**Background**

Butchers and small abattoirs weigh carcasses and quarters as they hang from an overhead rail. They need a battery-powered hanging scale: a hook at the top to hang it up, a lit digital display, and a large hook below for the meat. A regional builder of trade scales will make 1,500 a year.

**Goals**

- Weigh loads up to 500 kg, in steps no coarser than 0.25 kg.
- Show figures that can be read from 3.5 m.
- Let the butcher set zero, subtract a tare and add up weighings with wet gloves on. Controls stand at least 25 mm apart, centre to centre.
- Let him turn the hanging meat by hand while the display keeps facing him.
- Weigh with the load pulled up to 15 degrees off plumb in any direction.
- Work for 50 hours on one charge, and recharge over a 48-hour weekend without being opened.
- Read alike in a cold room at 2 °C and a hall at 25 °C.

**Constraints**

- It hangs from rings and trolley eyes made of bar up to 20 mm thick.
- The lower hook takes meat up to 170 mm thick.
- Overall height is at most 620 mm, since headroom under the rail is short.
- Mass is at most 5.5 kg, since one person lifts it onto the rail.
- Nothing in the load path takes a permanent set at 750 kg or parts at 2,000 kg.
- It is splashed in use and wiped down every day. Parts near the meat must not rust.
- The builder has no forging tools. Scales are put together by hand with ordinary tools, and must come apart the same way for a new battery.

# The design

**1. Capacity and load cases**

Scale steps run 1-2-5, so "no coarser than 0.25 kg" means 0.2 kg. I take 3,000 steps, which gives 600 kg and leaves 100 kg for gambrels and tare. The load cases are:

- rated: 600 × 9.81 = 5,886 N
- no permanent set: 750 kg, 7,360 N
- no parting: 2,000 kg, 19,620 N

**2. The cell sits inside the case, and the case carries nothing**

The load runs in one line: upper hook, fork, stud, load cell, swivel screw, fork, meat hook. A cell below the case would leave the case slimmer, but adds its own 76 mm and a 6 mm lock nut. The scale would grow from 584 to 666 mm, over the limit. So the case surrounds the cell.

Any force that leaks into the case is missing from the reading. The case therefore hangs from the upper stud alone, on a bracket. The swivel screw leaves through a hole with 2 mm of air all round. If the bracket is bent half a degree out, the hole shifts 132 × tan 0.5° = 1.2 mm and still clears. The lower fork stays 3 mm below the case.

**3. Measuring by shear**

A plain tension rod with gauges is simpler. For a strain of 0.001 at 600 kg it would be 6 mm thick, and a load 0.1 mm off centre would add 8 × 0.1 / 6 = 13% at its surface. I choose an S-shaped cell, whose middle beam works in shear wherever the pull lies.

Two pockets leave a web 1.5 mm thick in a beam 26.2 mm high: 5,886 / (1.5 × 26.2) = 150 MPa. Four gauges at 45 degrees then give about 2 mV/V, or some 3 microvolts a step on a 5 V feed.

Steel and gauges together gain about 0.035% a kelvin, about 0.8% between cold room and hall. Two 11 ohm nickel resistors in the feed take it back: 22 / 372 × 0.59% = 0.035%. A copper resistor, cut to value, trims the drift of zero.

**4. Hooks from hardened plate**

Without forging tools, both hooks are cut from plate. A bowl 195 mm wide would leave a mouth of only about 150 mm between neck and point, too small for 170 mm meat. The meat hook's bowl is therefore 230 mm wide. Its point lies √(182² + 60²) = 192 mm from the pin, and the fork's rim reaches 20 mm toward it, which leaves 172 mm. The bowl is deep enough that meat must climb 266 − 192 = 74 mm to slip over the point.

The load settles in line with the pin, and the back, 30 × 16 mm, lies 143 mm to the side: 5,886 × 143 / 2,400 + 12 = 363 MPa, and the curve adds about a tenth.

Soft 304 yields near 210 MPa. To pass 750 kg it would need a back at least 45 mm deep and about 1 kg more steel, and I have only 0.7 kg left. Stainless 420, hardened and tempered to about 40 HRC, does it at this size: about 500 MPa at 750 kg against some 1,000.

The upper hook has a lever of only 25 mm, so 10 mm plate is enough: its back, 19 mm deep, sees 5,886 × 25 / 602 + 31 = 275 MPa, and the tighter curve adds about a third. Its mouth is 21 mm, for 20 mm bar. A heel stops it after 19 degrees, so that it stays up when the scale is lifted to the rail.

**5. Forks, pins and swivel**

Each hook swings on a hardened 10 mm pin held by two circlips. In the lower fork the pin bends under 2,943 × 8.6 / 97 = 261 MPa.

The lower fork turns under the head of an M12 screw, so that the meat can turn without the display. A ball thrust bearing for a 12 mm shaft is 26 mm across. It would have to pass between the cheeks, and would leave the pin under 2 mm of seat in each. A lined bronze bush with a 20 mm flange leaves 4.6 mm. It passes on 0.1 × 5,886 × 8 mm = 4.7 Nm, which lock nuts and threadlocker must hold; the nuts' tightening torque is yet to be set.

**6. Power and display**

The circuit draws about 0.4 W, or 67 mA at 6 V. Four AA cells of 2.5 Ah last 37 hours; a 3.2 Ah block lasts 48. A sealed lead-acid block of 4.5 Ah lasts 67. It charges at up to 0.3 A through a capped socket at the back.

At 200 times their height, figures for 3.5 m must be 17.5 mm high. I use 20.3 mm red digits. Key centres stand 31 mm apart.

**7. The case**

Folded 1 mm steel would weigh about 0.9 kg and need some twenty separate fixings. Two ABS mouldings weigh about 0.4 kg and have bosses, screw wells and battery cradle moulded in. At 1,500 a year that earns two moulds.

A 2 mm sponge cord, squeezed 35%, seals the seam. At the top, a steel collar takes the clamp force past the plastic and carries an O-ring. A membrane vent lets out battery gas.

**Making**

- Hooks: laser cut, eye drilled, hardened, tempered, polished; the meat hook's point is ground. This asks for stock plate and no sharp inside corners.
- Forks: 304 bar, turned, slotted, and reamed through both cheeks in one set-up.
- Collar and pins: turned; the pins are then hardened and ground.
- Cell: 42CrMo4, milled with round slot ends, threaded before hardening, nickel-plated.
- Shells: injection moulded, with draft, cored bosses and side cores for the two stud holes.
- Bracket and battery strap: galvanised sheet, laser cut and bent, inside radius equal to the thickness.
- Keypad: polyester film, formed hot and trimmed. Overlay and battery pad: die cut. Window: laser-cut acrylic.
- Bought: stud, screws, nuts, bush, circlips, seals, gauges, resistors, gland, battery, digits, lamps, switches, socket, vent and clips.

**Assembly**

1. Bond gauges and resistors to the cell, fit gland and cable, trim the bridge and glue on the covers.
2. Fit switch, socket, vent, clips and bracket to the rear shell.
3. Put the collar in the top hole. Pass the upper fork's stud through collar and bracket, and run on the bracket nut and a lock nut.
4. Screw on the cell. Bring the swivel screw up through the lower fork, its bush and the second lock nut.
5. Turn stud and screw until flush in the cell's slots, then tighten the nuts.
6. Strap in the battery on its pad.
7. Fit window, films and circuit board to the front shell, plug in, lay the cord and close the case with four screws.
8. Pin on both hooks, proof load and calibrate.

**Check against the brief**

- 500 kg in steps of 0.25 kg: 600 kg and 0.2 kg by design; accuracy to be tested.
- Read from 3.5 m: 4 m by the rule; to be tested in daylight.
- Zero, tare and adding up in wet gloves: a key for each; to be tested once the firmware is written.
- Controls 25 mm apart: met, 31 mm between centres.
- Meat turns, display stays: to be tested. At full load the bush passes on 4.7 Nm, but the top hook grips its ring with at most 0.15 × 5,886 × 5 mm = 4.4 Nm, so the display may turn too. Before release the hook needs a broader seat, or the swivel less friction.
- 15 degrees off plumb in any direction: to be tested. The upper joint gives 19 degrees at its tighter end, the lower 70. But once the lower fork has turned a quarter, both pins lie parallel, and only the ring gives way in the other direction. That is enough: the hooks are 10 and 16 mm thick and the load hangs some 540 mm below the ring, so the scale follows the pull to within (5 + 8) / 540, or 1.4 degrees. The upper fork stands 46 mm below the hook's seat, 26 mm clear of a 20 mm bar, and a tilt of 15 degrees brings its rim only 46 × (1 − cos 15°) + (17.5 + 5) × sin 15° = 7 mm nearer.
- 50 hours: 67 by calculation, but about 57 in the cold room, where the battery gives some 85%; to be tested.
- Weekend recharge: 4.5 / 0.3 = 15 hours plus the slow finish; to be tested.
- Cold room and hall: compensated; to be tested in a chamber.
- 20 mm bar: met as drawn, 21 mm mouth; the latch must leave that room.
- 170 mm meat: met, the point stands 172 mm clear of the fork and further from the neck. At rest the lower edge of the case is nearer, about 137 mm, so thick meat goes on with the hook swung point down. At 25 degrees, of the 70 it can swing, the point lies 131 mm below the pin and the case 42 mm above it, 173 mm apart in height alone.
- Height: met, 584 mm, and 10 mm more when the loaded hook settles, against 620.
- Mass: met, 4.8 kg against 5.5, without the latch.
- No set at 750 kg: passes by calculation, and each scale is proof loaded. The tightest place is the 4 mm of steel beyond the lower pin hole, at about 99 MPa in shear against some 119.
- No parting at 2,000 kg: to be tested by pulling samples. The meat hook should open near 2,500 kg if its steel yields at 1,000 MPa, but hard 420 has little toughness to spare. The 4 mm in the lower fork is nearer its limit, at 264 MPa against some 300. If a sample parts there, the fork needs more steel beyond the pin; if the hook cracks, a tougher grade.
- Splashes and wiping: to be tested. The gap round the swivel screw faces down and drains the case, so the scale must not be hosed from below.
- No rust near the meat: to be tested. Hooks, forks and pins are stainless, but hardened 420 can spot if it stays wet and salty. If it does, hooks and pins must change to 17-4PH.
- Hand tools: met. Four case screws and two strap screws free the battery.

The upper hook has no latch and can be lifted off its ring, and the scale would fall. It needs a sprung latch across its mouth, and the bowl may have to grow to let 20 mm bar past it. The latch's pivot, its spring and its rest against the point have to be worked out.

Two more weak spots stay open. The cell has no overload stop; one has to be worked out. The empty scale leans an estimated 2 to 3 degrees, because the battery sits to one side. It has to be balanced, unless the builder, whom I have yet to ask, will take the lean.

I have yet to draw the latch, so the model that follows lacks it. That holds up its release.

design.py (build123d, millimetres) builds the pieces and their assembly, and ends with product, the parts list, where each made piece names the folder of its shop programs. Its other words: bodies: what moves as one, the first standing still; joins: how the copies of a body hold; joints: a tree, each at 0 in the pose drawn; holds_by: the pair that keeps a setting, or hand, or load; stops: copies that meet at the end of a range; cables: drawn only; order: each copy with the way it comes from, and how far; show: about six seconds of the product at work; stands: false if it is held, hung or bolted down; mounted: what a wall, door or bench holds; in_place: wound, tied or threaded where it sits; carries: the load of its use; yearly: how many are made in a year; spec: the ratings, loads, sizes and flows of such a product; turn: leaves its place by turning. Part 1 of 2:

FILE: design.py
"""Butcher's hanging scale, 600 kg x 0.2 kg."""
import math

from build123d import *


# Load path; heights count from the middle of the case
RATED = 600 * 9.81  # newtons on the meat hook
CASE_Z = 395  # middle of the case above the floor
COUPLING_D, COUPLING_L, COUPLING_CHAMFER = 35, 48, 0.5
SLOT_L, SLOT_PLAY = 29, 1  # the play takes the tolerance of hot-rolled plate
PIN_D, PIN_L, PIN_FROM_END, PIN_LEAD = 10, 29.8, 9, 0.3
PIN_PLAY = 0.03  # it slides in by hand, between two circlips
CIRCLIP_D, CIRCLIP_GROOVE_W, CIRCLIP_AT = 10.4, 1.1, 15  # groove for DIN 472 10 x 1, from the axis
CIRCLIP_T, CIRCLIP_BACK, CIRCLIP_LUG, CIRCLIP_GAP, CIRCLIP_HOLE = 1, 1.4, 3.2, 2.9, 1.2
STUD_D, STUD_PITCH, STUD_CORE, STUD_L = 12, 1.75, 10.2, 65  # M12, A4-80: the upper stud and the swivel screw
STUD_IN, TAP_DEPTH = 15, 18  # in the coupling
HEAD_D, HEAD_H, HEAD_KEY, HEAD_BORE = 18, 12, 10, 20.5  # the lower coupling turns under the head of an ISO 4762 M12
BUSH_D, BUSH_L, BUSH_FLANGE, BUSH_WALL, BUSH_PLAY = 14, 12, 20, 1, 0.05  # ISO 3547 flanged bush in an H7 seat
NUT_AF, NUT_H, LOCK_NUT_H = 18, 10.8, 6  # ISO 4032 and ISO 4035 M12
COLLAR_H, COLLAR_BORE = 9, 12.5
SPIGOT_D, SPIGOT_L, SPIGOT_LEAD = 23.9, 6, 0.5
ORING_BORE, ORING_CORD = 20, 2
SEAL_GROOVE_D, SEAL_GROOVE_W, SEAL_GROOVE_AT = 21, 2.7, 1.2  # squeezes the O-ring 20 x 2 by 21%
LOWER_GAP = 3  # the live end stays clear of the case
LOWER_AIR = 2  # round the swivel screw: outlasts half a degree in the bracket, and drains the case

# Hooks: two chains of tangent arcs run from the eye to the tip; the origin is the pin
EYE_R, EYE_HOLE = 11, 10.3
MEAT_T = 16
MEAT_EYE = (175, -40)  # angles at which back and belly leave the eye
MEAT_BACK = [(-26, -45), (-39, -55), (-107, -137), (-42, -260), (75, -282), (163, -172), (163, -120), (185, -62)]
MEAT_BELLY = [(4, -18), (-1, -55), (-26, -81), (-41, -85), (-70, -111), (-28, -235), (73, -255), (128, -217), (155, -123), (182, -60)]  # the point stays 172 clear of the fork
MEAT_SEAT = -248  # the belly straight below the pin
POINT_T, POINT_ANGLE, POINT_LEAN = 2, 5, 20  # ground point: land, slope of each face, lean from upright
POINT_W, POINT_PAST = 60, 5  # width of the ground pass, and its start beyond the tip
UPPER_T = 10
UPPER_EYE = (80, 290)
UPPER_BELLY = [(-8, 17), (-15, 43), (-3, 55), (22, 42), (26, 29)]
UPPER_BACK = [(-13, -16), (-17, -14), (-31, 20), (-4, 72), (30, 47), (31, 29)]
HANG, SWING = (-19, 106), (-78.2, 70.5)  # until heel or tip of the upper hook meets its coupling, and the meat hook the case

CELL_W, CELL_H, CELL_T = 50.8, 76.2, 25.4
CELL_ARM, CELL_SLOT, CELL_SLOT_PAST = 13, 12, 7
POCKET_D, WEB_T = 22, 1.5
GLAND_D, GLAND_PITCH, GLAND_CORE, GLAND_TAP, GLAND_DRILL = 8, 1.25, 6.8, 10, 12  # M8
GLAND_AF, GLAND_IN, GLAND_OUT = 11, 8, 10
WIRE_HOLE, WIRE_HOLE_L, CELL_CABLE = 4, 15.5, 3.5
COVER_W, COVER_H, COVER_R, COVER_T = 40, 26, 2, 0.8
GAUGE, GAUGE_X, GAUGE_Y = (6, 3.5, 0.2), 1, 3.6
TERMINAL, TERMINAL_X = (2.5, 10, 0.5), -5.5
RESISTOR, RESISTOR_X, RESISTOR_Y = (2.5, 4.5, 0.2), 7.5, 2.8  # bonded foil resistors that cancel the drift with temperature

# Case; in its frame x is right, y up and z toward the reader, from the middle of the seam
CASE_W, CASE_H, CASE_R = 190, 138, 8
WALL, DRAFT, PIN_DRAFT = 3, 1, 0.6
FRONT_D, FRONT_EDGE = 20, 7
REAR_D, REAR_DRAFT, REAR_EDGE, RIM = 76, 1.6, 1.5, 4
AXIS_Z = -22  # the load axis lies behind the seam
GROOVE_W, GROOVE_DEPTH, TONGUE_W, TONGUE_H, CORD = 2, 2.8, 1.4, 1.5, 2  # the cord is squeezed 35%
TOP_HOLE, TOP_LEAD, SEAT_D = 24, (25.2, 1), 37  # bore and lead-in for the O-ring, and a level seat for the collar
BEZEL_W, BEZEL_H, BEZEL_R, BEZEL_RISE, BEZEL_SLOPE, BEZEL_EDGE = 162, 51, 8, 3, 25, 1.5
DISPLAY_Y = 28
OPENING_W, OPENING_H, OPENING_R = 124, 27, 1
OVERLAY_W, OVERLAY_H, OVERLAY_R = 150, 39, 4
WINDOW_W, WINDOW_H, WINDOW_R, WINDOW_T = 134, 33, 2, 1.5
KEYPAD_W, KEYPAD_H, KEYPAD_R, KEYPAD_Y = 162, 36, 7, -25
KEY_PITCH, KEY_W, KEY_H, KEY_RISE, KEY_FLANK, KEY_HOLE = 31, 18, 12.5, 0.9, 0.6, 7.6
FILM_T, RECESS_PLAY = 0.25, 0.3

# Screws for plastics and their bosses
BIG_SCREW, BIG_PILOT, BIG_CLEAR, BIG_BOSS = (3.5, 13), 2.8, 4, 7
WELL_D, WELL_WALL, WASHER_D, WASHER_T = 7.4, 2, 7, 0.8
SCREW, PILOT, CLEAR, BOSS_D, BOSS_H = (2.9, 9.5), 2.3, 3.4, 6, 11
RIB_T, RIB_H, ROOT_R = 1.6, 6, 0.8

# Bracket, battery and rear fittings
BRACKET_W, BRACKET_T, BRACKET_NOSE, BRACKET_DROP = 44, 3, 14, 61
BRACKET_HOLES = [(x, y) for x in (-14, 14) for y in (10, 46)]
BATTERY_W, BATTERY_H, BATTERY_D, BATTERY_X = 47, 101, 70, 58  # 6 V 4.5 Ah block
BATTERY_TAB, BATTERY_TABS = (4.8, 5, 0.8), [(-17, 12), (-17, 58)]  # F1 tabs for insulated flag receptacles: across, and along the lid
CRADLE_H, CRADLE_T, CRADLE_PLAY = 10.5, 1.6, 1.25  # blocks are sold up to 2 over size
PAD_W, PAD_H, PAD_T, PAD_R, PAD_SQUEEZE = 40, 90, 6, 3, 2
STRAP_W, STRAP_T, STRAP_FOOT, STRAP_HOLE_Y = 20, 1, 63, 58.5
POWER_AT, POWER_BARREL, POWER_THREAD_L, POWER_DEPTH = (-62, 22), 16, 15, 26  # 16 mm push button, IP65; the ring under its head is not drawn
POWER_HEAD, POWER_NUT, POWER_BUTTON, POWER_RAISE, POWER_TRAVEL = (18, 2), (18, 3), 12, 0.3, 2.5
POWER_TAB, POWER_TABS = (0.5, 2.8, 7), (-4, 0, 4)
SOCKET_AT, SOCKET_NECK, SOCKET_FLATS, SOCKET_L = (-62, -22), 12, 11, 14  # 5.5 x 2.1, centre plus, for a 12 V 0.5 A mains adapter
SOCKET_FLANGE, SOCKET_MOUTH, SOCKET_NUT = (13.8, 2), (6.3, 10), (14, 4.3)
SOCKET_PIN, SOCKET_TAG, SOCKET_TAGS = 2, (2.2, 0.4, 4.5), (0, -4, 4)
CAP_RING, CAP_T, CAP_SQUEEZE, CAP_BEAD, CAP_TETHER = 16, 1, 0.2, 0.3, 13
PANEL_PLAY, SHEET_PANEL = 0.2, 2  # round each barrel; the panel for which the data sheets place the nuts
VENT_AT, VENT_HOLE, VENT_D, VENT_T = (-45, 52), 6, 14, 0.3  # lets out the battery's gas and the buzzer's sound
CLIP_D, CLIP_W, CLIP_T, CLIP_GAP, CLIP_HOLE, CLIP_SCREW_AT, CLIP_END = 4, 10, 1.2, 0.2, 4.4, 10, 15
CLIPS = [Location((-44, -26), 0), Location((0, -10), -90)]  # keep the cell's cable and the battery leads off the live end

# Circuit board and what stands on it
BOARD_W, BOARD_H, BOARD_Y, BOARD_R, BOARD_T, BOARD_Z = 156, 88, 2, 3, 1.6, 8.4
BOARD_HOLE, BOARD_SCREW_X = 3.2, 72
MODULE_W, MODULE_H, MODULE_T, DIGITS_X = 54, 25.7, 8.5, -3
DIGIT_H, DIGIT_W, DIGIT_SLANT, SEGMENT_W, SEGMENT_T = 20.3, 11.4, 6, 2, 0.5
MODULE_PIN, MODULE_HOLE, MODULE_PITCH, MODULE_ROWS = 0.5, 0.8, 2.54, 20.32
LAMP_D, LAMP_X, LAMP_PITCH = 3, 56.5, 15  # either side of the digits
LAMP_H, LAMP_SPACER, LAMP_LEGS, LAMP_HOLE = 11, (4, 7), 2.54, 0.9  # spacers bring the lamps up to the window
TACT_W, TACT_BODY_H, TACT_H, TACT_BUTTON, TACT_TRAVEL = 12, 3.5, 12, 6.8, 0.3
TACT_LEGS, TACT_HOLE, LEAD_L = (12.5, 5), 1.3, 3.5
PLUGS = {"battery": (-72, 10), "switch": (-62, 10), "charger": (-72, -6), "cell": (-62, -6)}  # first pins, on the back
PLUG_PITCH, BATTERY_PLUG_PITCH = 2.5, 3.96  # XH housings, and VH for the battery

UPPER_SEAT = CASE_H / 2 + COLLAR_H
LOWER_SEAT = -CASE_H / 2 - LOWER_GAP
CELL_Y = (UPPER_SEAT + LOWER_SEAT) / 2
PIN_AT = COUPLING_L - PIN_FROM_END
BUSH_SEAT = STUD_IN - BUSH_WALL
BRACKET_TOP = CASE_H / 2 - SPIGOT_L
FLOOR_Z = WALL - REAR_D
BOSS_Z = FLOOR_Z + BOSS_H
BATTERY_Z = FLOOR_Z + PAD_T - PAD_SQUEEZE
BEZEL_Z = FRONT_D + BEZEL_RISE
CORNERS = [(i * (CASE_W / 2 - CASE_R), j * (CASE_H / 2 - CASE_R)) for i in (-1, 1) for j in (-1, 1)]
KEYS = [((k - 1.5) * KEY_PITCH, KEYPAD_Y) for k in range(4)]
MODULES = [(DIGITS_X + i * MODULE_W / 2, DISPLAY_Y) for i in (-1, 1)]
LAMPS = [(DIGITS_X + i * LAMP_X, DISPLAY_Y + j * LAMP_PITCH / 2) for i in (-1, 1) for j in (-1, 1)]
BOARD_HOLES = [(i * x, y) for i in (-1, 1) for x, y in ((BOARD_SCREW_X, DISPLAY_Y), (BOARD_SCREW_X, KEYPAD_Y), (KEY_PITCH, KEYPAD_Y))]
STRAP_HOLES = [(BATTERY_X, j * STRAP_HOLE_Y) for j in (-1, 1)]
CLIP_HOLES = [clip * Pos(CLIP_SCREW_AT, 0) for clip in CLIPS]
POINT_WAY = Vector(math.sin(math.radians(POINT_LEAN)), math.cos(math.radians(POINT_LEAN)))
UP = (Align.CENTER, Align.CENTER, Align.MIN)
DOWN = (Align.CENTER, Align.CENTER, Align.MAX)


def hook_outline(eye, left, right):
    """The eye, two edges that leave it on tangents, and a round tip."""
    with BuildSketch() as outline:
        with BuildLine():
            head = CenterArc((0, 0), EYE_R, eye[1], (eye[0] - eye[1]) % 360)
            ends = []
            for at, way, points in ((head @ 1, head % 1, left), (head @ 0, -(head % 0), right)):
                for point in points:
                    arc = TangentArc(at, point, tangent=way)
                    at, way = arc @ 1, arc % 1
                ends.append((at, way))
            TangentArc(ends[0][0], ends[1][0], tangent=ends[0][1])
        make_face()
        Circle(EYE_HOLE / 2, mode=Mode.SUBTRACT)
    return outline.sketch


def make_upper_hook():
    with BuildPart() as hook:
        extrude(hook_outline(UPPER_EYE, UPPER_BELLY, UPPER_BACK), UPPER_T / 2, both=True)
    return hook.part


def make_meat_hook():
    rise = math.tan(math.radians(POINT_ANGLE))
    run = (MEAT_T - POINT_T) / 2 / rise
    with BuildPart() as hook:
        extrude(hook_outline(MEAT_EYE, MEAT_BACK, MEAT_BELLY), MEAT_T / 2, both=True)
        with BuildSketch(Plane(MEAT_BACK[-1], -POINT_WAY, Vector(0, 0, 1).cross(POINT_WAY))):  # both faces fall to the point
            Polygon((-POINT_PAST, POINT_T / 2 - POINT_PAST * rise), (run, MEAT_T / 2), (-POINT_PAST, MEAT_T), align=None)
            mirror(about=Plane.XZ)
        extrude(amount=POINT_W / 2, both=True, mode=Mode.SUBTRACT)
    return hook.part


def coupling(plate):
    """A fork with a reamed cross hole, grooved at both ends for the circlips."""
    with BuildPart() as fork:
        Cylinder(COUPLING_D / 2, COUPLING_L, align=UP)
        chamfer(fork.edges().filter_by(GeomType.CIRCLE), COUPLING_CHAMFER)
        with Locations((0, 0, COUPLING_L)):
            Box(COUPLING_D, plate + SLOT_PLAY, SLOT_L, align=DOWN, mode=Mode.SUBTRACT)
        with Locations(*[Location((0, 0, PIN_AT), (side, 0, 0)) for side in (-90, 90)]):
            Cylinder(PIN_D / 2, COUPLING_D / 2, align=UP, mode=Mode.SUBTRACT)
            with Locations((0, 0, CIRCLIP_AT)):
                Cylinder(CIRCLIP_D / 2, CIRCLIP_GROOVE_W, align=UP, mode=Mode.SUBTRACT)
    return fork.part


def make_upper_coupling():
    with BuildPart() as fork:
        add(coupling(UPPER_T))
        Cylinder(STUD_CORE / 2, COUPLING_L, align=UP, mode=Mode.SUBTRACT)
        Cylinder(STUD_D / 2, TAP_DEPTH, align=UP, mode=Mode.SUBTRACT)
    return fork.part


def make_lower_coupling():
    with BuildPart() as fork:
        add(coupling(MEAT_T))
        Cylinder(BUSH_D / 2, COUPLING_L, align=UP, mode=Mode.SUBTRACT)
        with Locations((0, 0, BUSH_SEAT)):
            Cylinder(HEAD_BORE / 2, COUPLING_L, align=UP, mode=Mode.SUBTRACT)
            Cone(BUSH_D / 2, BUSH_D / 2 + BUSH_WALL, BUSH_WALL, align=DOWN, mode=Mode.SUBTRACT)  # clears the bend of the flange
    return fork.part


def rod(d, length, lead):
    with BuildPart() as bar:
        Cylinder(d / 2, length, align=DOWN)
        chamfer(bar.edges().filter_by(GeomType.CIRCLE), lead)
    return bar.part


def make_cross_pin():
    return rod(PIN_D - PIN_PLAY, PIN_L, PIN_LEAD)


def make_collar():
    with BuildPart() as collar:
        Cylinder(COUPLING_D / 2, COLLAR_H, align=UP)
        chamfer(collar.edges().filter_by(GeomType.CIRCLE), COUPLING_CHAMFER)
        Cylinder(SPIGOT_D / 2, SPIGOT_L, align=DOWN)  # takes the clamp force past the plastic
        chamfer(collar.edges().group_by(Axis.Z)[0], SPIGOT_LEAD)
        with BuildSketch(Plane.XY.offset(-SEAL_GROOVE_AT)):
            Circle(SPIGOT_D)
            Circle(SEAL_GROOVE_D / 2, mode=Mode.SUBTRACT)
        extrude(amount=-SEAL_GROOVE_W, mode=Mode.SUBTRACT)
        Hole(COLLAR_BORE / 2)
    return collar.part


def make_cell_body():
    with BuildPart() as cell:
        with BuildSketch():
            Rectangle(CELL_W, CELL_H)
            for s in (-1, 1):
                y = s * (CELL_H / 2 - CELL_ARM - CELL_SLOT / 2)
                with Locations((s * (CELL_W / 2 - CELL_SLOT_PAST), y)):
                    SlotCenterToCenter(CELL_W, CELL_SLOT, mode=Mode.SUBTRACT)
        extrude(amount=CELL_T / 2, both=True)
        for turn in (0, 180):
            with Locations(Rot(turn, 0, 0)):
                with Locations((0, 0, WEB_T / 2)):
                    Cylinder(POCKET_D / 2, CELL_T, align=UP, mode=Mode.SUBTRACT)
                with Locations(Location((0, CELL_H / 2, 0), (90, 0, 0))):
                    Cylinder(STUD_D / 2, CELL_ARM, align=UP, mode=Mode.SUBTRACT)
        with Locations(Location((-CELL_W / 2, 0, 0), (0, 90, 0))):  # the cable's way into both pockets
            Cylinder(GLAND_D / 2, GLAND_TAP, align=UP, mode=Mode.SUBTRACT)
            for d, depth in ((GLAND_CORE, GLAND_DRILL), (WIRE_HOLE, WIRE_HOLE_L)):
                Cylinder(d / 2, depth, align=UP, mode=Mode.SUBTRACT)
                with Locations((0, 0, depth)):
                    Cone(d / 2, 0, 0.3 * d, align=UP, mode=Mode.SUBTRACT)  # drill point
    return cell.part


def plate(w, h, r, t):
    with BuildPart() as flat:
        with BuildSketch():
            RectangleRounded(w, h, r)
        extrude(amount=t)
    return flat.part


def make_cell_cover():
    return plate(COVER_W, COVER_H, COVER_R, COVER_T)


def make_window():
    return plate(WINDOW_W, WINDOW_H, WINDOW_R, WINDOW_T)


def make_battery_pad():
    return plate(PAD_W, PAD_H, PAD_R, PAD_T)


def make_overlay():
    with BuildPart() as film:
        with BuildSketch():
            RectangleRounded(OVERLAY_W, OVERLAY_H, OVERLAY_R)
            RectangleRounded(OPENING_W, OPENING_H, OPENING_R, mode=Mode.SUBTRACT)
        extrude(amount=FILM_T)
    return film.part


def key_pillow():
    with BuildPart() as pillow:
        with BuildSketch():
            Ellipse(KEY_W / 2, KEY_H / 2)
        with BuildSketch(Plane.XY.offset(KEY_RISE)):
            Ellipse(KEY_W / 2 - KEY_FLANK, KEY_H / 2 - KEY_FLANK)
        loft()
    return pillow.part


def make_keypad():
    pillow = key_pillow()
    with BuildPart() as film:
        add(plate(KEYPAD_W, KEYPAD_H, KEYPAD_R, FILM_T))
        for z, mode in ((FILM_T, Mode.ADD), (0, Mode.SUBTRACT)):
            with Locations(*[(x, 0, z) for x, _ in KEYS]):
                add(pillow, mode=mode)
    return film.part


def case_outline(inset):
    with BuildSketch() as outline:
        RectangleRounded(CASE_W - 2 * inset, CASE_H - 2 * inset, CASE_R - inset)
    return outline.sketch


def tub(inset, depth, draft, edge):
    """A drafted block on the seam, with its far edge rounded; a negative depth runs to the back."""
    with BuildPart() as block:
        extrude(case_outline(inset), depth, taper=draft)
        fillet(block.edges().group_by(Axis.Z)[-1 if depth > 0 else 0], edge)
    return block.part


def post(d, start, end, draft=PIN_DRAFT):
    """A drafted boss or core pin, d across at its free end, from z = start to its root at z = end."""
    root = d + 2 * abs(end - start) * math.tan(math.radians(draft))
    return Solid.make_cone(d / 2, root / 2, abs(end - start), Plane((0, 0, start), z_dir=(0, 0, end - start)))


def roots(shell, z):
    """The edges where bosses and ribs stand on the floor at that height."""
    floor = shell.faces().filter_by(Plane.XY).filter_by_position(Axis.Z, z - 0.01, z + 0.01).sort_by(SortBy.AREA)[-1]
    return floor.inner_wires().edges()


def make_front_shell():
    outside, room = tub(0, FRONT_D, DRAFT, FRONT_EDGE), tub(WALL, FRONT_D - WALL, DRAFT, FRONT_EDGE - WALL)
    tongue_outer, tongue_inner = case_outline((RIM - TONGUE_W) / 2), case_outline((RIM + TONGUE_W) / 2)
    with BuildPart() as shell:
        add(outside)
        with BuildSketch(Plane.XY.offset(FRONT_D)), Locations((0, DISPLAY_Y)):  # raised display surround
            RectangleRounded(BEZEL_W, BEZEL_H, BEZEL_R)
        extrude(amount=BEZEL_RISE, taper=BEZEL_SLOPE)
        fillet(shell.edges().group_by(Axis.Z)[-1], BEZEL_EDGE)
        add(room, mode=Mode.SUBTRACT)
        with BuildSketch(Plane.XY.offset(FRONT_D - WALL)), Locations((0, DISPLAY_Y)):
            RectangleRounded(BEZEL_W - 4, BEZEL_H - 4, BEZEL_R - 2)
        extrude(amount=BEZEL_RISE, taper=BEZEL_SLOPE, mode=Mode.SUBTRACT)
        with BuildSketch():
            add(tongue_outer)
            add(tongue_inner, mode=Mode.SUBTRACT)
        extrude(amount=-TONGUE_H)
        for x, y in BOARD_HOLES:
            root = (BEZEL_Z if y == DISPLAY_Y else FRONT_D) - WALL
            with Locations((x, y)):
                add(post(BOSS_D, BOARD_Z, root))
                add(post(PILOT - 0.1, root, BOARD_Z), mode=Mode.SUBTRACT)
        fillet(roots(shell, FRONT_D - WALL).filter_by(lambda edge: edge.is_closed) + roots(shell, BEZEL_Z - WALL), ROOT_R)
        with Locations(*CORNERS):
            add(post(BIG_BOSS, 0, FRONT_D - WALL + 0.5))
            add(post(BIG_PILOT - 0.2, FRONT_D - WALL + 0.5, 0), mode=Mode.SUBTRACT)
        for z, y, w, h, r, depth in ((FRONT_D, KEYPAD_Y, KEYPAD_W, KEYPAD_H, KEYPAD_R, FILM_T),
                                     (BEZEL_Z, DISPLAY_Y, OVERLAY_W, OVERLAY_H, OVERLAY_R, FILM_T),
                                     (BEZEL_Z, DISPLAY_Y, WINDOW_W, WINDOW_H, WINDOW_R, FILM_T + WINDOW_T)):  # recesses
            with BuildSketch(Plane.XY.offset(z)), Locations((0, y)):
                RectangleRounded(w + 2 * RECESS_PLAY, h + 2 * RECESS_PLAY, r + RECESS_PLAY)
            extrude(amount=-depth, mode=Mode.SUBTRACT)
        with BuildSketch(Plane.XY.offset(BEZEL_Z)):
            with Locations((0, DISPLAY_Y)):
                RectangleRounded(OPENING_W, OPENING_H, OPENING_R)
            with Locations(*KEYS):
                Circle(KEY_HOLE / 2)
        extrude(amount=-BEZEL_RISE - WALL, mode=Mode.SUBTRACT)
    return shell.part

def stud_hole(side):
    """The opening for the collar (side 1) or the swivel screw (side -1), drafted for a side core."""
    with BuildPart() as core:
        add(post(TOP_HOLE if side > 0 else STUD_D + 2 * LOWER_AIR, -SPIGOT_L - 1, 1))
        if side > 0:
            Cone(TOP_HOLE / 2, TOP_LEAD[0] / 2, TOP_LEAD[1], align=DOWN)
    return Location((0, side * CASE_H / 2, AXIS_Z), (-90 * side, 0, 0)) * core.part

def make_rear_shell():
    with BuildPart() as room:
        add(tub(RIM, FLOOR_Z, DRAFT, 1))
        with Locations(*CORNERS):
            add(post(WELL_D + 2 * WELL_WALL, 0, FLOOR_Z, DRAFT), mode=Mode.SUBTRACT)
    groove_outer, groove_inner = case_outline((RIM - GROOVE_W) / 2), case_outline((RIM + GROOVE_W) / 2)
    with BuildPart() as shell:
        add(tub(0, -REAR_D, REAR_DRAFT, REAR_EDGE))
        with Locations(Location((0, CASE_H / 2, AXIS_Z), (-90, 0, 0))):  # the collar's seat
            Cylinder(SEAT_D / 2, WALL, align=DOWN)
        add(room.part, mode=Mode.SUBTRACT)
        with Locations(*CORNERS):  # wells for the case screws
            add(post(WELL_D, -WALL, -REAR_D), mode=Mode.SUBTRACT)
            Hole(BIG_CLEAR / 2)
        with BuildSketch():
            add(groove_outer)
            add(groove_inner, mode=Mode.SUBTRACT)
        extrude(amount=-GROOVE_DEPTH, mode=Mode.SUBTRACT)
        with BuildSketch(Plane.XY.offset(FLOOR_Z)), Locations((BATTERY_X, 0)):  # battery cradle
            Rectangle(BATTERY_W + 2 * (CRADLE_PLAY + CRADLE_T), BATTERY_H + 2 * (CRADLE_PLAY + CRADLE_T))
        extrude(amount=CRADLE_H, taper=PIN_DRAFT)
        with BuildSketch(Plane.XY.offset(FLOOR_Z)), Locations((BATTERY_X, 0)):
            Rectangle(BATTERY_W + 2 * CRADLE_PLAY, BATTERY_H + 2 * CRADLE_PLAY)
        extrude(amount=CRADLE_H, taper=-PIN_DRAFT, mode=Mode.SUBTRACT)
        with BuildSketch(Plane.XY.offset(FLOOR_Z)), Locations(*[(x, 0) for x, _ in BRACKET_HOLES[::2]]):  # ribs under the bracket
            Rectangle(RIB_T, CASE_H - 2 * CASE_R)
        extrude(amount=RIB_H, taper=PIN_DRAFT)
        for places, d, pilot in ((BRACKET_HOLES + CLIP_HOLES, BIG_BOSS, BIG_PILOT), (STRAP_HOLES, BOSS_D, PILOT)):
            with Locations(*places):
                add(post(d, BOSS_Z, FLOOR_Z))
                add(post(pilot - 0.1, FLOOR_Z, BOSS_Z), mode=Mode.SUBTRACT)
        fillet(roots(shell, FLOOR_Z), ROOT_R)
        with BuildSketch(Plane.XY.offset(-REAR_D)):
            with Locations(SOCKET_AT):
                Circle((SOCKET_NECK + PANEL_PLAY) / 2)
                Rectangle(2 * SOCKET_NECK, SOCKET_FLATS + PANEL_PLAY, mode=Mode.INTERSECT)
            with Locations(POWER_AT):
                Circle((POWER_BARREL + PANEL_PLAY) / 2)
            with Locations(VENT_AT):
                Circle(VENT_HOLE / 2)
        extrude(amount=WALL, mode=Mode.SUBTRACT)
        add([stud_hole(1), stud_hole(-1)], mode=Mode.SUBTRACT)
    return shell.part


def make_bracket():
    """In the frame of the case."""
    y, z = BRACKET_TOP - BRACKET_T / 2, BOSS_Z + BRACKET_T / 2
    with BuildPart() as bracket:
        with BuildSketch(Plane.YZ):
            with BuildLine():
                FilletPolyline((y, AXIS_Z + BRACKET_NOSE), (y, z), (BRACKET_TOP - BRACKET_DROP, z), radius=1.5 * BRACKET_T)
            trace(line_width=BRACKET_T)
        extrude(amount=BRACKET_W / 2, both=True)
        with Locations(*BRACKET_HOLES):
            Hole(BIG_CLEAR / 2)
        with Locations(Location((0, y, AXIS_Z), (90, 0, 0))):
            Cylinder(COLLAR_BORE / 2, BRACKET_T, mode=Mode.SUBTRACT)
    return bracket.part


def make_battery_strap():
    y, z = BATTERY_H / 2 + CRADLE_PLAY + STRAP_T / 2, BATTERY_Z + BATTERY_D - BOSS_Z + STRAP_T / 2
    with BuildPart() as strap:
        with BuildSketch(Plane.YZ):
            with BuildLine():
                FilletPolyline((-STRAP_FOOT, STRAP_T / 2), (-y, STRAP_T / 2), (-y, z), (y, z), (y, STRAP_T / 2), (STRAP_FOOT, STRAP_T / 2), radius=1.5 * STRAP_T)
            trace(line_width=STRAP_T)
        extrude(amount=STRAP_W / 2, both=True)
        with Locations((0, -STRAP_HOLE_Y), (0, STRAP_HOLE_Y)):
            Hole(CLEAR / 2)
    return strap.part


def make_board():
    with BuildPart() as board:
        with BuildSketch():
            with Locations((0, BOARD_Y)):
                RectangleRounded(BOARD_W, BOARD_H, BOARD_R)
            with Locations(*BOARD_HOLES):
                Circle(BOARD_HOLE / 2, mode=Mode.SUBTRACT)
            with Locations(*MODULES), GridLocations(MODULE_PITCH, MODULE_ROWS, 6, 2):
                Circle(MODULE_HOLE / 2, mode=Mode.SUBTRACT)
            with Locations(*KEYS), GridLocations(*TACT_LEGS, 2, 2):
                Circle(TACT_HOLE / 2, mode=Mode.SUBTRACT)
            with Locations(*LAMPS), GridLocations(0, LAMP_LEGS, 1, 2):
                Circle(LAMP_HOLE / 2, mode=Mode.SUBTRACT)
        extrude(amount=BOARD_T)
    return board.part


# Bought parts

def make_swivel_screw():
    with BuildPart() as screw:
        Cylinder(HEAD_D / 2, HEAD_H, align=UP)
        chamfer(screw.edges().sort_by(Axis.Z)[-1], 0.1 * HEAD_H)
        with BuildSketch(Plane.XY.offset(HEAD_H)):
            RegularPolygon(HEAD_KEY / 2, 6, major_radius=False)
        extrude(amount=-0.55 * HEAD_H, mode=Mode.SUBTRACT)
        Cylinder(STUD_D / 2, STUD_L, align=DOWN)
        chamfer(screw.edges().sort_by(Axis.Z)[0], 0.6)
    return screw.part


def make_swivel_bush():
    with BuildPart() as bush:
        Cylinder(BUSH_FLANGE / 2, BUSH_WALL, align=UP)
        Cylinder(BUSH_D / 2, BUSH_L - BUSH_WALL, align=DOWN)
        Hole((STUD_D + BUSH_PLAY) / 2)
        fillet(bush.edges().filter_by(GeomType.CIRCLE).group_by(Axis.Z)[-1].sort_by(SortBy.RADIUS)[0], 0.9 * BUSH_WALL)
    return bush.part


def make_circlip():
    r = CIRCLIP_D / 2
    with BuildPart() as clip:
        with BuildSketch():
            Circle(r)
            with Locations((0, -0.2 * CIRCLIP_BACK)):
                Circle(r - 0.8 * CIRCLIP_BACK, mode=Mode.SUBTRACT)
            with PolarLocations(r - CIRCLIP_LUG / 2, 2, -130, 160):  # lugs for the pliers
                Circle(CIRCLIP_LUG / 2 - 0.1)
                Circle(CIRCLIP_HOLE / 2, mode=Mode.SUBTRACT)
            Rectangle(CIRCLIP_GAP, r, align=(Align.CENTER, Align.MAX), mode=Mode.SUBTRACT)
        extrude(amount=CIRCLIP_T)
    return clip.part


def make_status_lamp():
    with BuildPart() as lamp:
        Cylinder(LAMP_D / 2, LAMP_H, align=UP)
        fillet(lamp.edges().sort_by(Axis.Z)[-1], 0.45 * LAMP_D)
        Cylinder(LAMP_SPACER[0] / 2, LAMP_SPACER[1], align=UP)
        with GridLocations(0, LAMP_LEGS, 1, 2):
            Cylinder(MODULE_PIN / 2, LEAD_L, align=DOWN)
    return lamp.part


def make_digit_segments():
    across, up = DIGIT_W - SEGMENT_W, (DIGIT_H - SEGMENT_W) / 2
    lean = math.tan(math.radians(DIGIT_SLANT))
    with BuildPart() as segments:
        with BuildSketch(Plane.XY.offset(MODULE_T)), GridLocations(MODULE_W / 3, 0, 3, 1):
            with Locations(*[(j * up * lean, j * up) for j in (-1, 0, 1)]):
                SlotOverall(across - 1.8, SEGMENT_W)
            with Locations(*[(i * across / 2 + j * up * lean / 2, j * up / 2) for i in (-1, 1) for j in (-1, 1)]):
                SlotOverall(up - 0.8, SEGMENT_W, rotation=90 - DIGIT_SLANT)
            with Locations((DIGIT_W / 2 + SEGMENT_W / 2, -up)):
                Circle(SEGMENT_W / 2)
        extrude(amount=-SEGMENT_T)
    return segments.part


def make_digit_module():
    segments = make_digit_segments()
    with BuildPart() as module:
        Box(MODULE_W - 0.1, MODULE_H, MODULE_T, align=UP)
        add(segments, mode=Mode.SUBTRACT)
        with GridLocations(MODULE_PITCH, MODULE_ROWS, 6, 2):
            Cylinder(MODULE_PIN / 2, LEAD_L, align=DOWN)
    return module.part


def make_key_switch():
    with BuildPart() as body:
        Box(TACT_W, TACT_W, TACT_BODY_H, align=UP)
        with Locations((0, 0, TACT_BODY_H)):
            Hole(TACT_BUTTON / 2 + 0.1, 1.3)
        with Locations((0, 0, 1)), GridLocations(*TACT_LEGS, 2, 2):
            Box(0.6, 1, LEAD_L + 1, align=DOWN)
    return body.part


def make_key_button():
    with BuildPart() as button, Locations((0, 0, TACT_H)):
        Cylinder(TACT_BUTTON / 2, TACT_H - TACT_BODY_H + 1.3 - TACT_TRAVEL, align=DOWN)
    return button.part


def make_power_switch():
    with BuildPart() as body:
        Cylinder(POWER_HEAD[0] / 2, POWER_HEAD[1], align=UP)
        chamfer(body.edges().sort_by(Axis.Z)[-1], 0.8)
        Cylinder(POWER_BARREL / 2, POWER_THREAD_L, align=DOWN)
        Cylinder(POWER_BARREL / 2 - 1, POWER_DEPTH, align=DOWN)
        with Locations(*[(x, 0, -POWER_DEPTH) for x in POWER_TABS]):
            Box(*POWER_TAB, align=DOWN)
        with Locations((0, 0, POWER_HEAD[1])):
            Hole(POWER_BUTTON / 2 + 0.1, 2 * POWER_TRAVEL + 0.1)
    return body.part


def make_power_button():
    with BuildPart() as button:
        with Locations((0, 0, POWER_HEAD[1] + POWER_RAISE)):
            Cylinder(POWER_BUTTON / 2, POWER_TRAVEL + POWER_RAISE, align=DOWN)
        fillet(button.edges().sort_by(Axis.Z)[-1], 0.25)
    return button.part


def make_socket():
    with BuildPart() as socket:
        Cylinder(SOCKET_NECK / 2, SOCKET_L, align=DOWN)
        Box(SOCKET_NECK, SOCKET_FLATS, 2 * SOCKET_L, mode=Mode.INTERSECT)
        Cylinder(SOCKET_FLANGE[0] / 2, SOCKET_FLANGE[1], align=UP)
        chamfer(socket.edges().group_by(Axis.Z)[-1], 0.5)
        with Locations((0, 0, SOCKET_FLANGE[1])):
            Hole(SOCKET_MOUTH[0] / 2, SOCKET_MOUTH[1])
    return socket.part


def make_socket_contacts():
    with BuildPart() as metal:
        with Locations((0, 0, SOCKET_FLANGE[1] - SOCKET_MOUTH[1])):
            Cylinder(SOCKET_PIN / 2, SOCKET_MOUTH[1] - 1, align=UP)
        fillet(metal.edges().group_by(Axis.Z)[-1], 0.3 * SOCKET_PIN)
        with Locations(*[(0, y, -SOCKET_L) for y in SOCKET_TAGS]):
            Box(*SOCKET_TAG, align=DOWN)
            with Locations(Location((0, 0, -0.65 * SOCKET_TAG[2]), (90, 0, 0))):
                Cylinder(0.28 * SOCKET_TAG[0], 2, mode=Mode.SUBTRACT)  # wire eye
    return metal.part


def panel_nut(across, high, bore, turn=0):
    with BuildPart() as hexagon:
        with BuildSketch(Plane.XY.offset(-SHEET_PANEL)):
            RegularPolygon(across / 2, 6, major_radius=False, rotation=turn)
            Circle(bore / 2, mode=Mode.SUBTRACT)
        extrude(amount=-high)
    return hexagon.part


def make_socket_cap():
    """A ring that seals under the socket's flange, a tether, and a plug with a bead."""
    low, high = CAP_SQUEEZE - CAP_T / 2, SOCKET_FLANGE[1] + 1.5 * CAP_T
    with BuildPart() as cap:
        with BuildSketch(Plane.YZ):
            with BuildLine():
                FilletPolyline((SOCKET_FLANGE[0] / 2, low), (CAP_TETHER, low), (CAP_TETHER, high), (0, high), radius=1.5 * CAP_T)
            trace(line_width=CAP_T)
        extrude(amount=2, both=True)
        add(Pos(0, 0, CAP_SQUEEZE - CAP_T) * ring(CAP_RING, SOCKET_NECK, CAP_T))
        with Locations((0, 0, SOCKET_FLANGE[1])):
            Cylinder(SOCKET_FLANGE[0] / 2, 2 * CAP_T, align=UP)
            Cylinder(SOCKET_MOUTH[0] / 2, 5, align=DOWN)
            Cylinder(1.5, 5, align=DOWN, mode=Mode.SUBTRACT)
        Torus(SOCKET_MOUTH[0] / 2 - CAP_BEAD, 2 * CAP_BEAD)
    return cap.part


def make_cable_clip():
    r, bend = (CLIP_D + CLIP_T) / 2, 1 + CLIP_T / 2
    centre, leg = r + CLIP_T / 2, 1.5 * CLIP_T + CLIP_GAP
    fall = math.degrees(math.asin((centre - leg - bend) / (r + bend)))
    x = (r + bend) * math.cos(math.radians(fall))
    with BuildPart() as clip:
        with BuildSketch(Plane.XZ):
            with BuildLine():
                Line((CLIP_END, CLIP_T / 2), (0, CLIP_T / 2))
                CenterArc((0, centre), r, -90, -270 - fall)
                CenterArc((x, leg + bend), bend, 180 - fall, 90 + fall)
                Line((x, leg), (CLIP_END, leg))
            trace(line_width=CLIP_T)
        extrude(amount=CLIP_W / 2, both=True)
        fillet(clip.edges().filter_by(Axis.Z).group_by(Axis.X)[-1], 0.4 * CLIP_W)
        with Locations((CLIP_SCREW_AT, 0)):
            Hole(CLIP_HOLE / 2)
    return clip.part


def make_battery():
    with BuildPart() as battery:
        Box(BATTERY_W, BATTERY_H, BATTERY_D, align=UP)
        fillet(battery.edges(), 2)
        with Locations(*[(x, BATTERY_H / 2 + BATTERY_TAB[1] / 2, z) for x, z in BATTERY_TABS]):
            Box(*BATTERY_TAB)
    return battery.part


def make_gasket():
    with BuildPart() as cord:
        path = case_outline(RIM / 2).wire()
        with BuildSketch(Plane(path @ 0, z_dir=path % 0)):
            Circle(CORD / 2)
        sweep(path=path)
    return cord.part


def make_gland():
    with BuildPart() as gland:
        with BuildSketch():
            RegularPolygon(GLAND_AF / 2, 6, major_radius=False)
        extrude(amount=GLAND_OUT)
        Cylinder(GLAND_D / 2, GLAND_IN, align=DOWN)
        Hole(CELL_CABLE / 2)
    return gland.part


def nut(across, high, bore):
    with BuildPart() as hexagon:
        with BuildSketch():
            RegularPolygon(across / 2, 6, major_radius=False)
            Circle(bore / 2, mode=Mode.SUBTRACT)
        extrude(amount=high)
    return hexagon.part


def ring(outside, bore, high):
    with BuildPart() as washer:
        Cylinder(outside / 2, high, align=UP)
        Hole(bore / 2)
    return washer.part


def tapping_screw(d, length):
    with BuildPart() as screw:
        Cylinder(0.95 * d, 0.83 * d, align=UP)
        fillet(screw.edges().group_by(Axis.Z)[-1], 0.35 * d)
        with Locations((0, 0, 0.83 * d)):  # cross recess
            for turn in (0, 90):
                Box(d, 0.2 * d, 0.9 * d, rotation=(0, 0, turn), mode=Mode.SUBTRACT)
        Cylinder(d / 2, length - 0.8 * d, align=DOWN)
        with Locations((0, 0, -length)):
            Cone(0.1 * d, d / 2, 0.8 * d, align=UP)
    return screw.part


# Places
case = Location((0, AXIS_Z, CASE_Z), (90, 0, 0))
cell = case * Pos(0, CELL_Y, AXIS_Z)
board = case * Pos(0, 0, BOARD_Z)
upper = Location((0, 0, CASE_Z + UPPER_SEAT), (0, 0, 90))
lower = Location((0, 0, CASE_Z + LOWER_SEAT), (180, 0, 0))
upper_pin = Location((0, 0, CASE_Z + UPPER_SEAT + PIN_AT), (90, 90, 0))
lower_pin = Location((0, 0, CASE_Z + LOWER_SEAT - PIN_AT), (90, 0, 0))
# In their order round the bridge the gauges are shortened, stretched, shortened and stretched, so load raises signal plus
gauges = [cell * Rot(face, 0, 0) * Location((GAUGE_X, j * GAUGE_Y, WEB_T / 2), (0, 0, -45 * j)) for face, j in ((0, -1), (0, 1), (180, 1), (180, -1))]
terminal = cell * Pos(TERMINAL_X, 0, WEB_T / 2)
spans = [cell * Pos(RESISTOR_X, j * RESISTOR_Y, WEB_T / 2) for j in (-1, 1)]
drift = cell * Rot(180, 0, 0) * Pos(TERMINAL_X, 0, WEB_T / 2)
gland = cell * Location((-CELL_W / 2, 0, 0), (0, -90, 0))
battery = case * Pos(BATTERY_X, 0, BATTERY_Z)
switch = case * Location((*POWER_AT, -REAR_D), (180, 0, 0))
socket = case * Location((*SOCKET_AT, CAP_SQUEEZE - CAP_T - REAR_D), (180, 0, 0))
clips = [case * Pos(0, 0, BOSS_Z) * clip for clip in CLIPS]
wells = [case * Location((*at, -WALL), (180, 0, 0)) for at in CORNERS]
clip_seats = [clip * Pos(CLIP_SCREW_AT, 0, 2 * CLIP_T + CLIP_GAP) for clip in clips]

if __name__ == "__main__":
    pin, circlip, lock_nut = make_cross_pin(), make_circlip(), nut(NUT_AF, LOCK_NUT_H, STUD_D)
    screw, big_screw, cover, gauge = tapping_screw(*SCREW), tapping_screw(*BIG_SCREW), make_cell_cover(), Box(*GAUGE, align=UP)
    module, segments, key_switch, key_button = make_digit_module(), make_digit_segments(), make_key_switch(), make_key_button()
    clip, washer, lamp, resistor = make_cable_clip(), ring(WASHER_D, BIG_SCREW[0], WASHER_T), make_status_lamp(), Box(*RESISTOR, align=UP)
    assembly = Compound(children=[
        upper_pin * make_upper_hook(),  # Upper hook-1
        lower_pin * make_meat_hook(),  # Meat hook-1
        upper * make_upper_coupling(),  # Upper coupling-1
        lower * make_lower_coupling(),  # Lower coupling-1
        *[place * Pos(0, 0, PIN_L / 2) * pin for place in (upper_pin, lower_pin)],  # Cross pin
        *[place * Rot(end, 0, 0) * Pos(0, 0, CIRCLIP_AT) * circlip for place in (upper_pin, lower_pin) for end in (180, 0)],  # Circlip
        upper * Pos(0, 0, STUD_IN) * rod(STUD_D, STUD_L, 0.6),  # Stud-1
        lower * Pos(0, 0, STUD_IN) * make_swivel_screw(),  # Swivel screw-1
        lower * Pos(0, 0, BUSH_SEAT) * make_swivel_bush(),  # Swivel bush-1
        Pos(0, 0, CASE_Z + BRACKET_TOP - BRACKET_T - NUT_H) * nut(NUT_AF, NUT_H, STUD_D),  # Bracket nut-1
        *[Pos(0, 0, CASE_Z + CELL_Y + z) * lock_nut for z in (CELL_H / 2, -CELL_H / 2 - LOCK_NUT_H)],  # Lock nut
        Pos(0, 0, CASE_Z + CASE_H / 2) * make_collar(),  # Collar-1
        Pos(0, 0, CASE_Z + CASE_H / 2 - SEAL_GROOVE_AT - SEAL_GROOVE_W / 2) * Torus((SEAL_GROOVE_D + ORING_CORD) / 2, ORING_CORD / 2),  # O-ring-1
        cell * make_cell_body(),  # Cell body-1
        *[cell * Rot(face, 0, 0) * Pos(0, 0, CELL_T / 2) * cover for face in (0, 180)],  # Cell cover
        *[place * gauge for place in gauges],  # Strain gauge
        terminal * Box(*TERMINAL, align=UP),  # Bridge terminal-1
        *[place * resistor for place in spans],  # Span resistor
        drift * resistor,  # Drift resistor-1
        gland * make_gland(),  # Cable gland-1
        case * make_rear_shell(),  # Rear shell-1
        case * make_front_shell(),  # Front shell-1
        case * Pos(0, 0, CORD / 2 - GROOVE_DEPTH) * make_gasket(),  # Gasket-1
        case * make_bracket(),  # Bracket-1

        case * Pos(0, DISPLAY_Y, BEZEL_Z - FILM_T - WINDOW_T) * make_window(),  # Window-1
        case * Pos(0, DISPLAY_Y, BEZEL_Z - FILM_T) * make_overlay(),  # Overlay-1

        case * Pos(0, KEYPAD_Y, FRONT_D - FILM_T) * make_keypad(),  # Keypad-1
        board * Pos(0, 0, -BOARD_T) * make_board(),  # Board-1
        *[board * Pos(at) * module for at in MODULES],  # Digit module
        *[board * Pos(at) * segments for at in MODULES],  # LED segments
        *[board * Pos(at) * lamp for at in LAMPS],  # Status lamp
        *[board * Pos(at) * key_switch for at in KEYS],  # Key switch
        *[board * Pos(at) * key_button for at in KEYS],  # Key button
        case * Pos(BATTERY_X, 0, FLOOR_Z) * make_battery_pad(),  # Battery pad-1
        battery * make_battery(),  # Battery-1
        case * Pos(BATTERY_X, 0, BOSS_Z) * make_battery_strap(),  # Battery strap-1
        switch * make_power_switch(),  # Power switch-1
        switch * make_power_button(),  # Power button-1
        switch * Pos(0, 0, SHEET_PANEL - WALL) * panel_nut(*POWER_NUT, POWER_BARREL + 0.08),  # Power nut-1
        socket * make_socket(),  # Charging socket-1
        socket * make_socket_contacts(),  # Socket contacts-1
        socket * Pos(0, 0, SHEET_PANEL - WALL - CAP_T + CAP_SQUEEZE) * panel_nut(*SOCKET_NUT, SOCKET_NECK + 0.04, 30),  # Socket nut-1
        socket * make_socket_cap(),  # Socket cap-1
        case * Pos(*VENT_AT, FLOOR_Z) * Cylinder(VENT_D / 2, VENT_T, align=UP),  # Vent-1
        *[place * clip for place in clips],  # Cable clip
        *[place * washer for place in wells + clip_seats],  # Washer
        *[place * Pos(0, 0, WASHER_T) * big_screw for place in clip_seats],  # Clip screw
        *[case * Pos(*at, BOSS_Z + BRACKET_T) * big_screw for at in BRACKET_HOLES],  # Bracket screw
        *[case * Pos(*at, BOSS_Z + STRAP_T) * screw for at in STRAP_HOLES],  # Strap screw
        *[board * Location((*at, -BOARD_T), (180, 0, 0)) * screw for at in BOARD_HOLES],  # Board screw
        *[place * Pos(0, 0, WASHER_T) * big_screw for place in wells],  # Case screw
    ])


def spot(place, x=0, y=0, z=0):
    return [round(v, 2) for v in (place * Pos(x, y, z)).position]


def copies(name, count):
    return [f"{name}-{k + 1}" for k in range(count)]


def lead(d, colour, *points):
    """A wire through points, each with the way it runs there."""
    return {"d": d, "finish": f"{colour} plastic", "through": [["scale", at, way] for at, way in points]}


def plug(name, pin, pitch=PLUG_PITCH):
    return spot(board, PLUGS[name][0] + pin * pitch, PLUGS[name][1], -BOARD_T), FRONT


def tab(resistor, end):
    return spot(resistor, 0, end * RESISTOR[1] / 3, RESISTOR[2])


def thread(male, d, pitch, start, end):
    return {"male": male, "d": d, "pitch": pitch, "from": start, "to": end}


FRONT, BACK, LEFT, RIGHT, ABOVE, BELOW = [0, -1, 0], [0, 1, 0], [-1, 0, 0], [1, 0, 0], [0, 0, 1], [0, 0, -1]
pads = [spot(terminal, 0, (k - 1.5) * TERMINAL[1] / 4, TERMINAL[2]) for k in range(4)]  # feed plus, signal plus, feed minus, signal minus
sheath_end = spot(board, PLUGS["cell"][0] + 1.5 * PLUG_PITCH, PLUGS["cell"][1], -22)
wire_hole = spot(cell, -POCKET_D / 2)
web_hole = spot(cell, 0.6 - POCKET_D / 2)
gauge_tabs = [spot(place, -GAUGE[0] / 3, j, GAUGE[2]) for place in gauges for j in (-1, 1)]
arm_ends = [pads[(k + j) % 4] for k in range(4) for j in (0, 1)]
in_clip = CLIP_T + CLIP_D / 2
# Each lead to the board has a loop, so that the front opens like a book; plugs and receptacles are not drawn
cables = [
    *[lead(1.6, colour, (spot(battery, x, BATTERY_H / 2 + BATTERY_TAB[1], z), LEFT), (spot(case, 29, 40, -46 + 3 * k), BELOW), (spot(case, 28, 4, -56 + 2 * k), BELOW),
           (spot(clips[1], 1.6 * k - 0.8, 0, in_clip), LEFT), (spot(case, -36, 14 + 2 * k, -52), ABOVE), (spot(case, -46 - 2 * k, 44, -30), FRONT), (spot(case, -60, 28 + 2 * k, -14), BELOW), plug("battery", k, BATTERY_PLUG_PITCH))
      for k, (colour, (x, z)) in enumerate(zip(("red", "black"), BATTERY_TABS))],
    *[lead(1.6, "red", (spot(switch, x, 0, -POWER_DEPTH - POWER_TAB[2]), FRONT), (spot(case, -72, 54 + 2 * k, -34), LEFT), (spot(case, -84 + 2 * k, 30, -22), BELOW), plug("switch", 2 * k))
      for k, x in enumerate(POWER_TABS[:2])],
    *[lead(1.6, colour, (spot(socket, 0, y, -SOCKET_L - SOCKET_TAG[2]), FRONT), (spot(case, -70, -52 - 2 * k, -40), LEFT), (spot(case, -84 + 2 * k, -28, -22), ABOVE), plug("charger", k))
      for k, (colour, y) in enumerate(zip(("red", "black"), SOCKET_TAGS))],
    lead(CELL_CABLE, "grey", (wire_hole, LEFT), (spot(gland, 0, 0, GLAND_OUT + 2), LEFT), (spot(case, -48, 0, -40), BACK), (spot(clips[0], 0, 0, in_clip), BELOW),
         (spot(case, -46, -54, -42), FRONT), (spot(case, -54, -26, -27), ABOVE), (sheath_end, FRONT)),
    *[lead(0.9, colour, (sheath_end, FRONT), plug("cell", k)) for k, colour in enumerate(("red", "green", "black", "white"))],
    # Both feed cores reach the bridge through a span resistor
    *[lead(0.6, colour, (end, FRONT), (wire_hole, LEFT)) for end, colour in zip((tab(spans[0], -1), pads[1], tab(spans[1], -1), pads[3]), ("red", "green", "black", "white"))],
    *[lead(0.2, "orange", (tab(place, 1), FRONT), (pad, BACK)) for place, pad in zip(spans, pads[::2])],
    *[lead(0.2, "orange", (start, FRONT), (pad, BACK)) for start, pad in zip(gauge_tabs[:4], arm_ends)],
    # The rear gauges' wires pass the web; the drift resistor lies in the last arm
    *[lead(0.2, "orange", (start, BACK), (web_hole, FRONT), (pad, BACK)) for start, pad in zip([*gauge_tabs[4:7], tab(drift, 1)], arm_ends[4:])],
    lead(0.2, "orange", (gauge_tabs[7], BACK), (tab(drift, -1), FRONT)),
]

DIGITS = "LED display, 3 digits of 20.3 mm, red, common cathode, 2 V 10 mA"
TACT = "tactile switch 12 x 12 x 12, through-hole, 2.6 N"
POWER = "panel push button 16 mm, latching, flush, 3 A"
SOCKET = "DC barrel socket, panel 5.5 x 2.1, M12, 24 V 1 A"
pieces = {
    "Upper hook": {"folder": "upper_hook", "material": "stainless steel 420", "finish": "#d4d4d6 steel"},
    "Meat hook": {"folder": "meat_hook", "material": "stainless steel 420", "finish": "#7a726b steel"},
    "Upper coupling": {"folder": "upper_coupling", "material": "stainless steel 304", "finish": "#d4d4d6 steel", "threads": [thread(False, STUD_D, STUD_PITCH, [0, 0, 0], [0, 0, TAP_DEPTH])]},
    "Lower coupling": {"folder": "lower_coupling", "material": "stainless steel 304", "finish": "#d4d4d6 steel"},
    "Cross pin": {"folder": "cross_pin", "material": "stainless steel 420", "finish": "#7a726b steel"},
    "Collar": {"folder": "collar", "material": "stainless steel 304", "finish": "#d4d4d6 steel"},
    "Cell body": {"folder": "cell_body", "material": "alloy steel 42CrMo4", "finish": "nickel",
                  "threads": [*[thread(False, STUD_D, STUD_PITCH, [0, s * CELL_H / 2, 0], [0, s * (CELL_H / 2 - CELL_ARM), 0]) for s in (-1, 1)],
                              thread(False, GLAND_D, GLAND_PITCH, [-CELL_W / 2, 0, 0], [GLAND_TAP - CELL_W / 2, 0, 0])]},
    "Cell cover": {"folder": "cell_cover", "material": "stainless steel 304", "finish": "stainless steel"},
    "Rear shell": {"folder": "rear_shell", "material": "ABS", "finish": "#f4eeea plastic"},
    "Front shell": {"folder": "front_shell", "material": "ABS", "finish": "#f4eeea plastic"},
    "Bracket": {"folder": "bracket", "material": "galvanised steel DX51D", "finish": "zinc steel"},
    "Battery strap": {"folder": "battery_strap", "material": "galvanised steel DX51D", "finish": "zinc steel"},
    "Battery pad": {"folder": "battery_pad", "material": "foam", "finish": "black foam"},
    "Window": {"folder": "window", "material": "acrylic", "finish": "clear #b00810"},
    "Overlay": {"folder": "overlay", "material": "PET", "finish": "#3a4c74 plastic"},
    "Keypad": {"folder": "keypad", "material": "PET", "finish": "#3a4c74 plastic"},
    "Board": {"folder": "board", "material": "FR4", "finish": "black plastic"},
    "Stud": {"bought": f"ROD M{STUD_D}x{STUD_L}", "material": "stainless steel 316", "finish": "stainless steel"},
    "Swivel screw": {"bought": f"ISO4762 M{STUD_D}x{STUD_L}", "material": "stainless steel 316", "finish": "stainless steel"},
    "Swivel bush": {"bought": "flanged composite bush 12 x 14 x 12, flange 20, bronze back", "material": "bronze strip with PTFE lining", "finish": "bronze", "grams": 5},
    "Circlip": {"bought": "bore circlip DIN 472 10 x 1, groove 10.4 x 1.1", "material": "stainless spring steel 301", "finish": "#7a726b steel", "grams": 0.3, "flexible": True},
    "Bracket nut": {"bought": f"ISO4032 M{STUD_D}"},
    "Lock nut": {"bought": f"ISO4035 M{STUD_D}"},
    "O-ring": {"bought": f"ORING {ORING_BORE}x{ORING_CORD}"},
    "Gasket": {"bought": "EPDM sponge cord 2 mm, joined to a ring", "material": "foam", "finish": "black rubber", "grams": 1},
    "Strain gauge": {"bought": "foil strain gauge 350 ohm, gauge factor 2.1", "material": "polyimide", "finish": "orange plastic", "grams": 0.01},
    "Bridge terminal": {"bought": "bondable solder terminal strip, 4 pads", "material": "FR4", "finish": "copper", "grams": 0.03},
    "Span resistor": {"bought": "bondable nickel foil resistor 11 ohm, 0.59 %/K", "material": "polyimide", "finish": "orange plastic", "grams": 0.01},
    "Drift resistor": {"bought": "bondable copper ladder resistor, cut to 0.1 to 1 ohm", "material": "polyimide", "finish": "orange plastic", "grams": 0.01},
    "Cable gland": {"bought": "brass cable gland M8 x 1.25, long thread, cable 2.5 to 4 mm, IP68", "material": "brass", "finish": "nickel", "grams": 8, "threads": [thread(True, GLAND_D, GLAND_PITCH, [0, 0, 0], [0, 0, -GLAND_IN])]},
    "Digit module": {"bought": DIGITS, "material": "PBT", "finish": "#701014 plastic", "grams": 11},
    "LED segments": {"bought": DIGITS, "material": "epoxy", "finish": "#ff3030 plastic", "grams": 0.2},
    "Status lamp": {"bought": "LED 3 mm, red, 2 V 20 mA, on a spacer", "material": "epoxy", "finish": "#b01818 plastic", "grams": 0.2},
    "Key switch": {"bought": TACT, "material": "pa6", "finish": "black plastic", "grams": 0.85},
    "Key button": {"bought": TACT, "material": "pom", "finish": "grey plastic", "grams": 0.45},
    "Battery": {"bought": "sealed lead-acid battery 6 V 4.5 Ah, 70 x 47 x 101, F1 tabs", "material": "ABS", "finish": "black plastic", "grams": 750},
    "Power switch": {"bought": POWER, "material": "stainless steel 304", "finish": "stainless steel", "grams": 13.7, "threads": [thread(True, POWER_BARREL, 1, [0, 0, -POWER_THREAD_L], [0, 0, 0])]},
    "Power button": {"bought": POWER, "material": "stainless steel 304", "finish": "stainless steel", "grams": 2.3},
    "Power nut": {"bought": POWER, "material": "brass", "finish": "nickel", "grams": 2.4, "threads": [thread(False, POWER_BARREL, 1, [0, 0, -SHEET_PANEL], [0, 0, -SHEET_PANEL - POWER_NUT[1]])]},
    "Charging socket": {"bought": SOCKET, "material": "pa6, glass-filled", "finish": "black plastic", "grams": 2, "threads": [thread(True, SOCKET_NECK, 1, [0, 0, -SOCKET_L], [0, 0, 0])]},
    "Socket contacts": {"bought": SOCKET, "material": "brass", "finish": "nickel", "grams": 0.4},
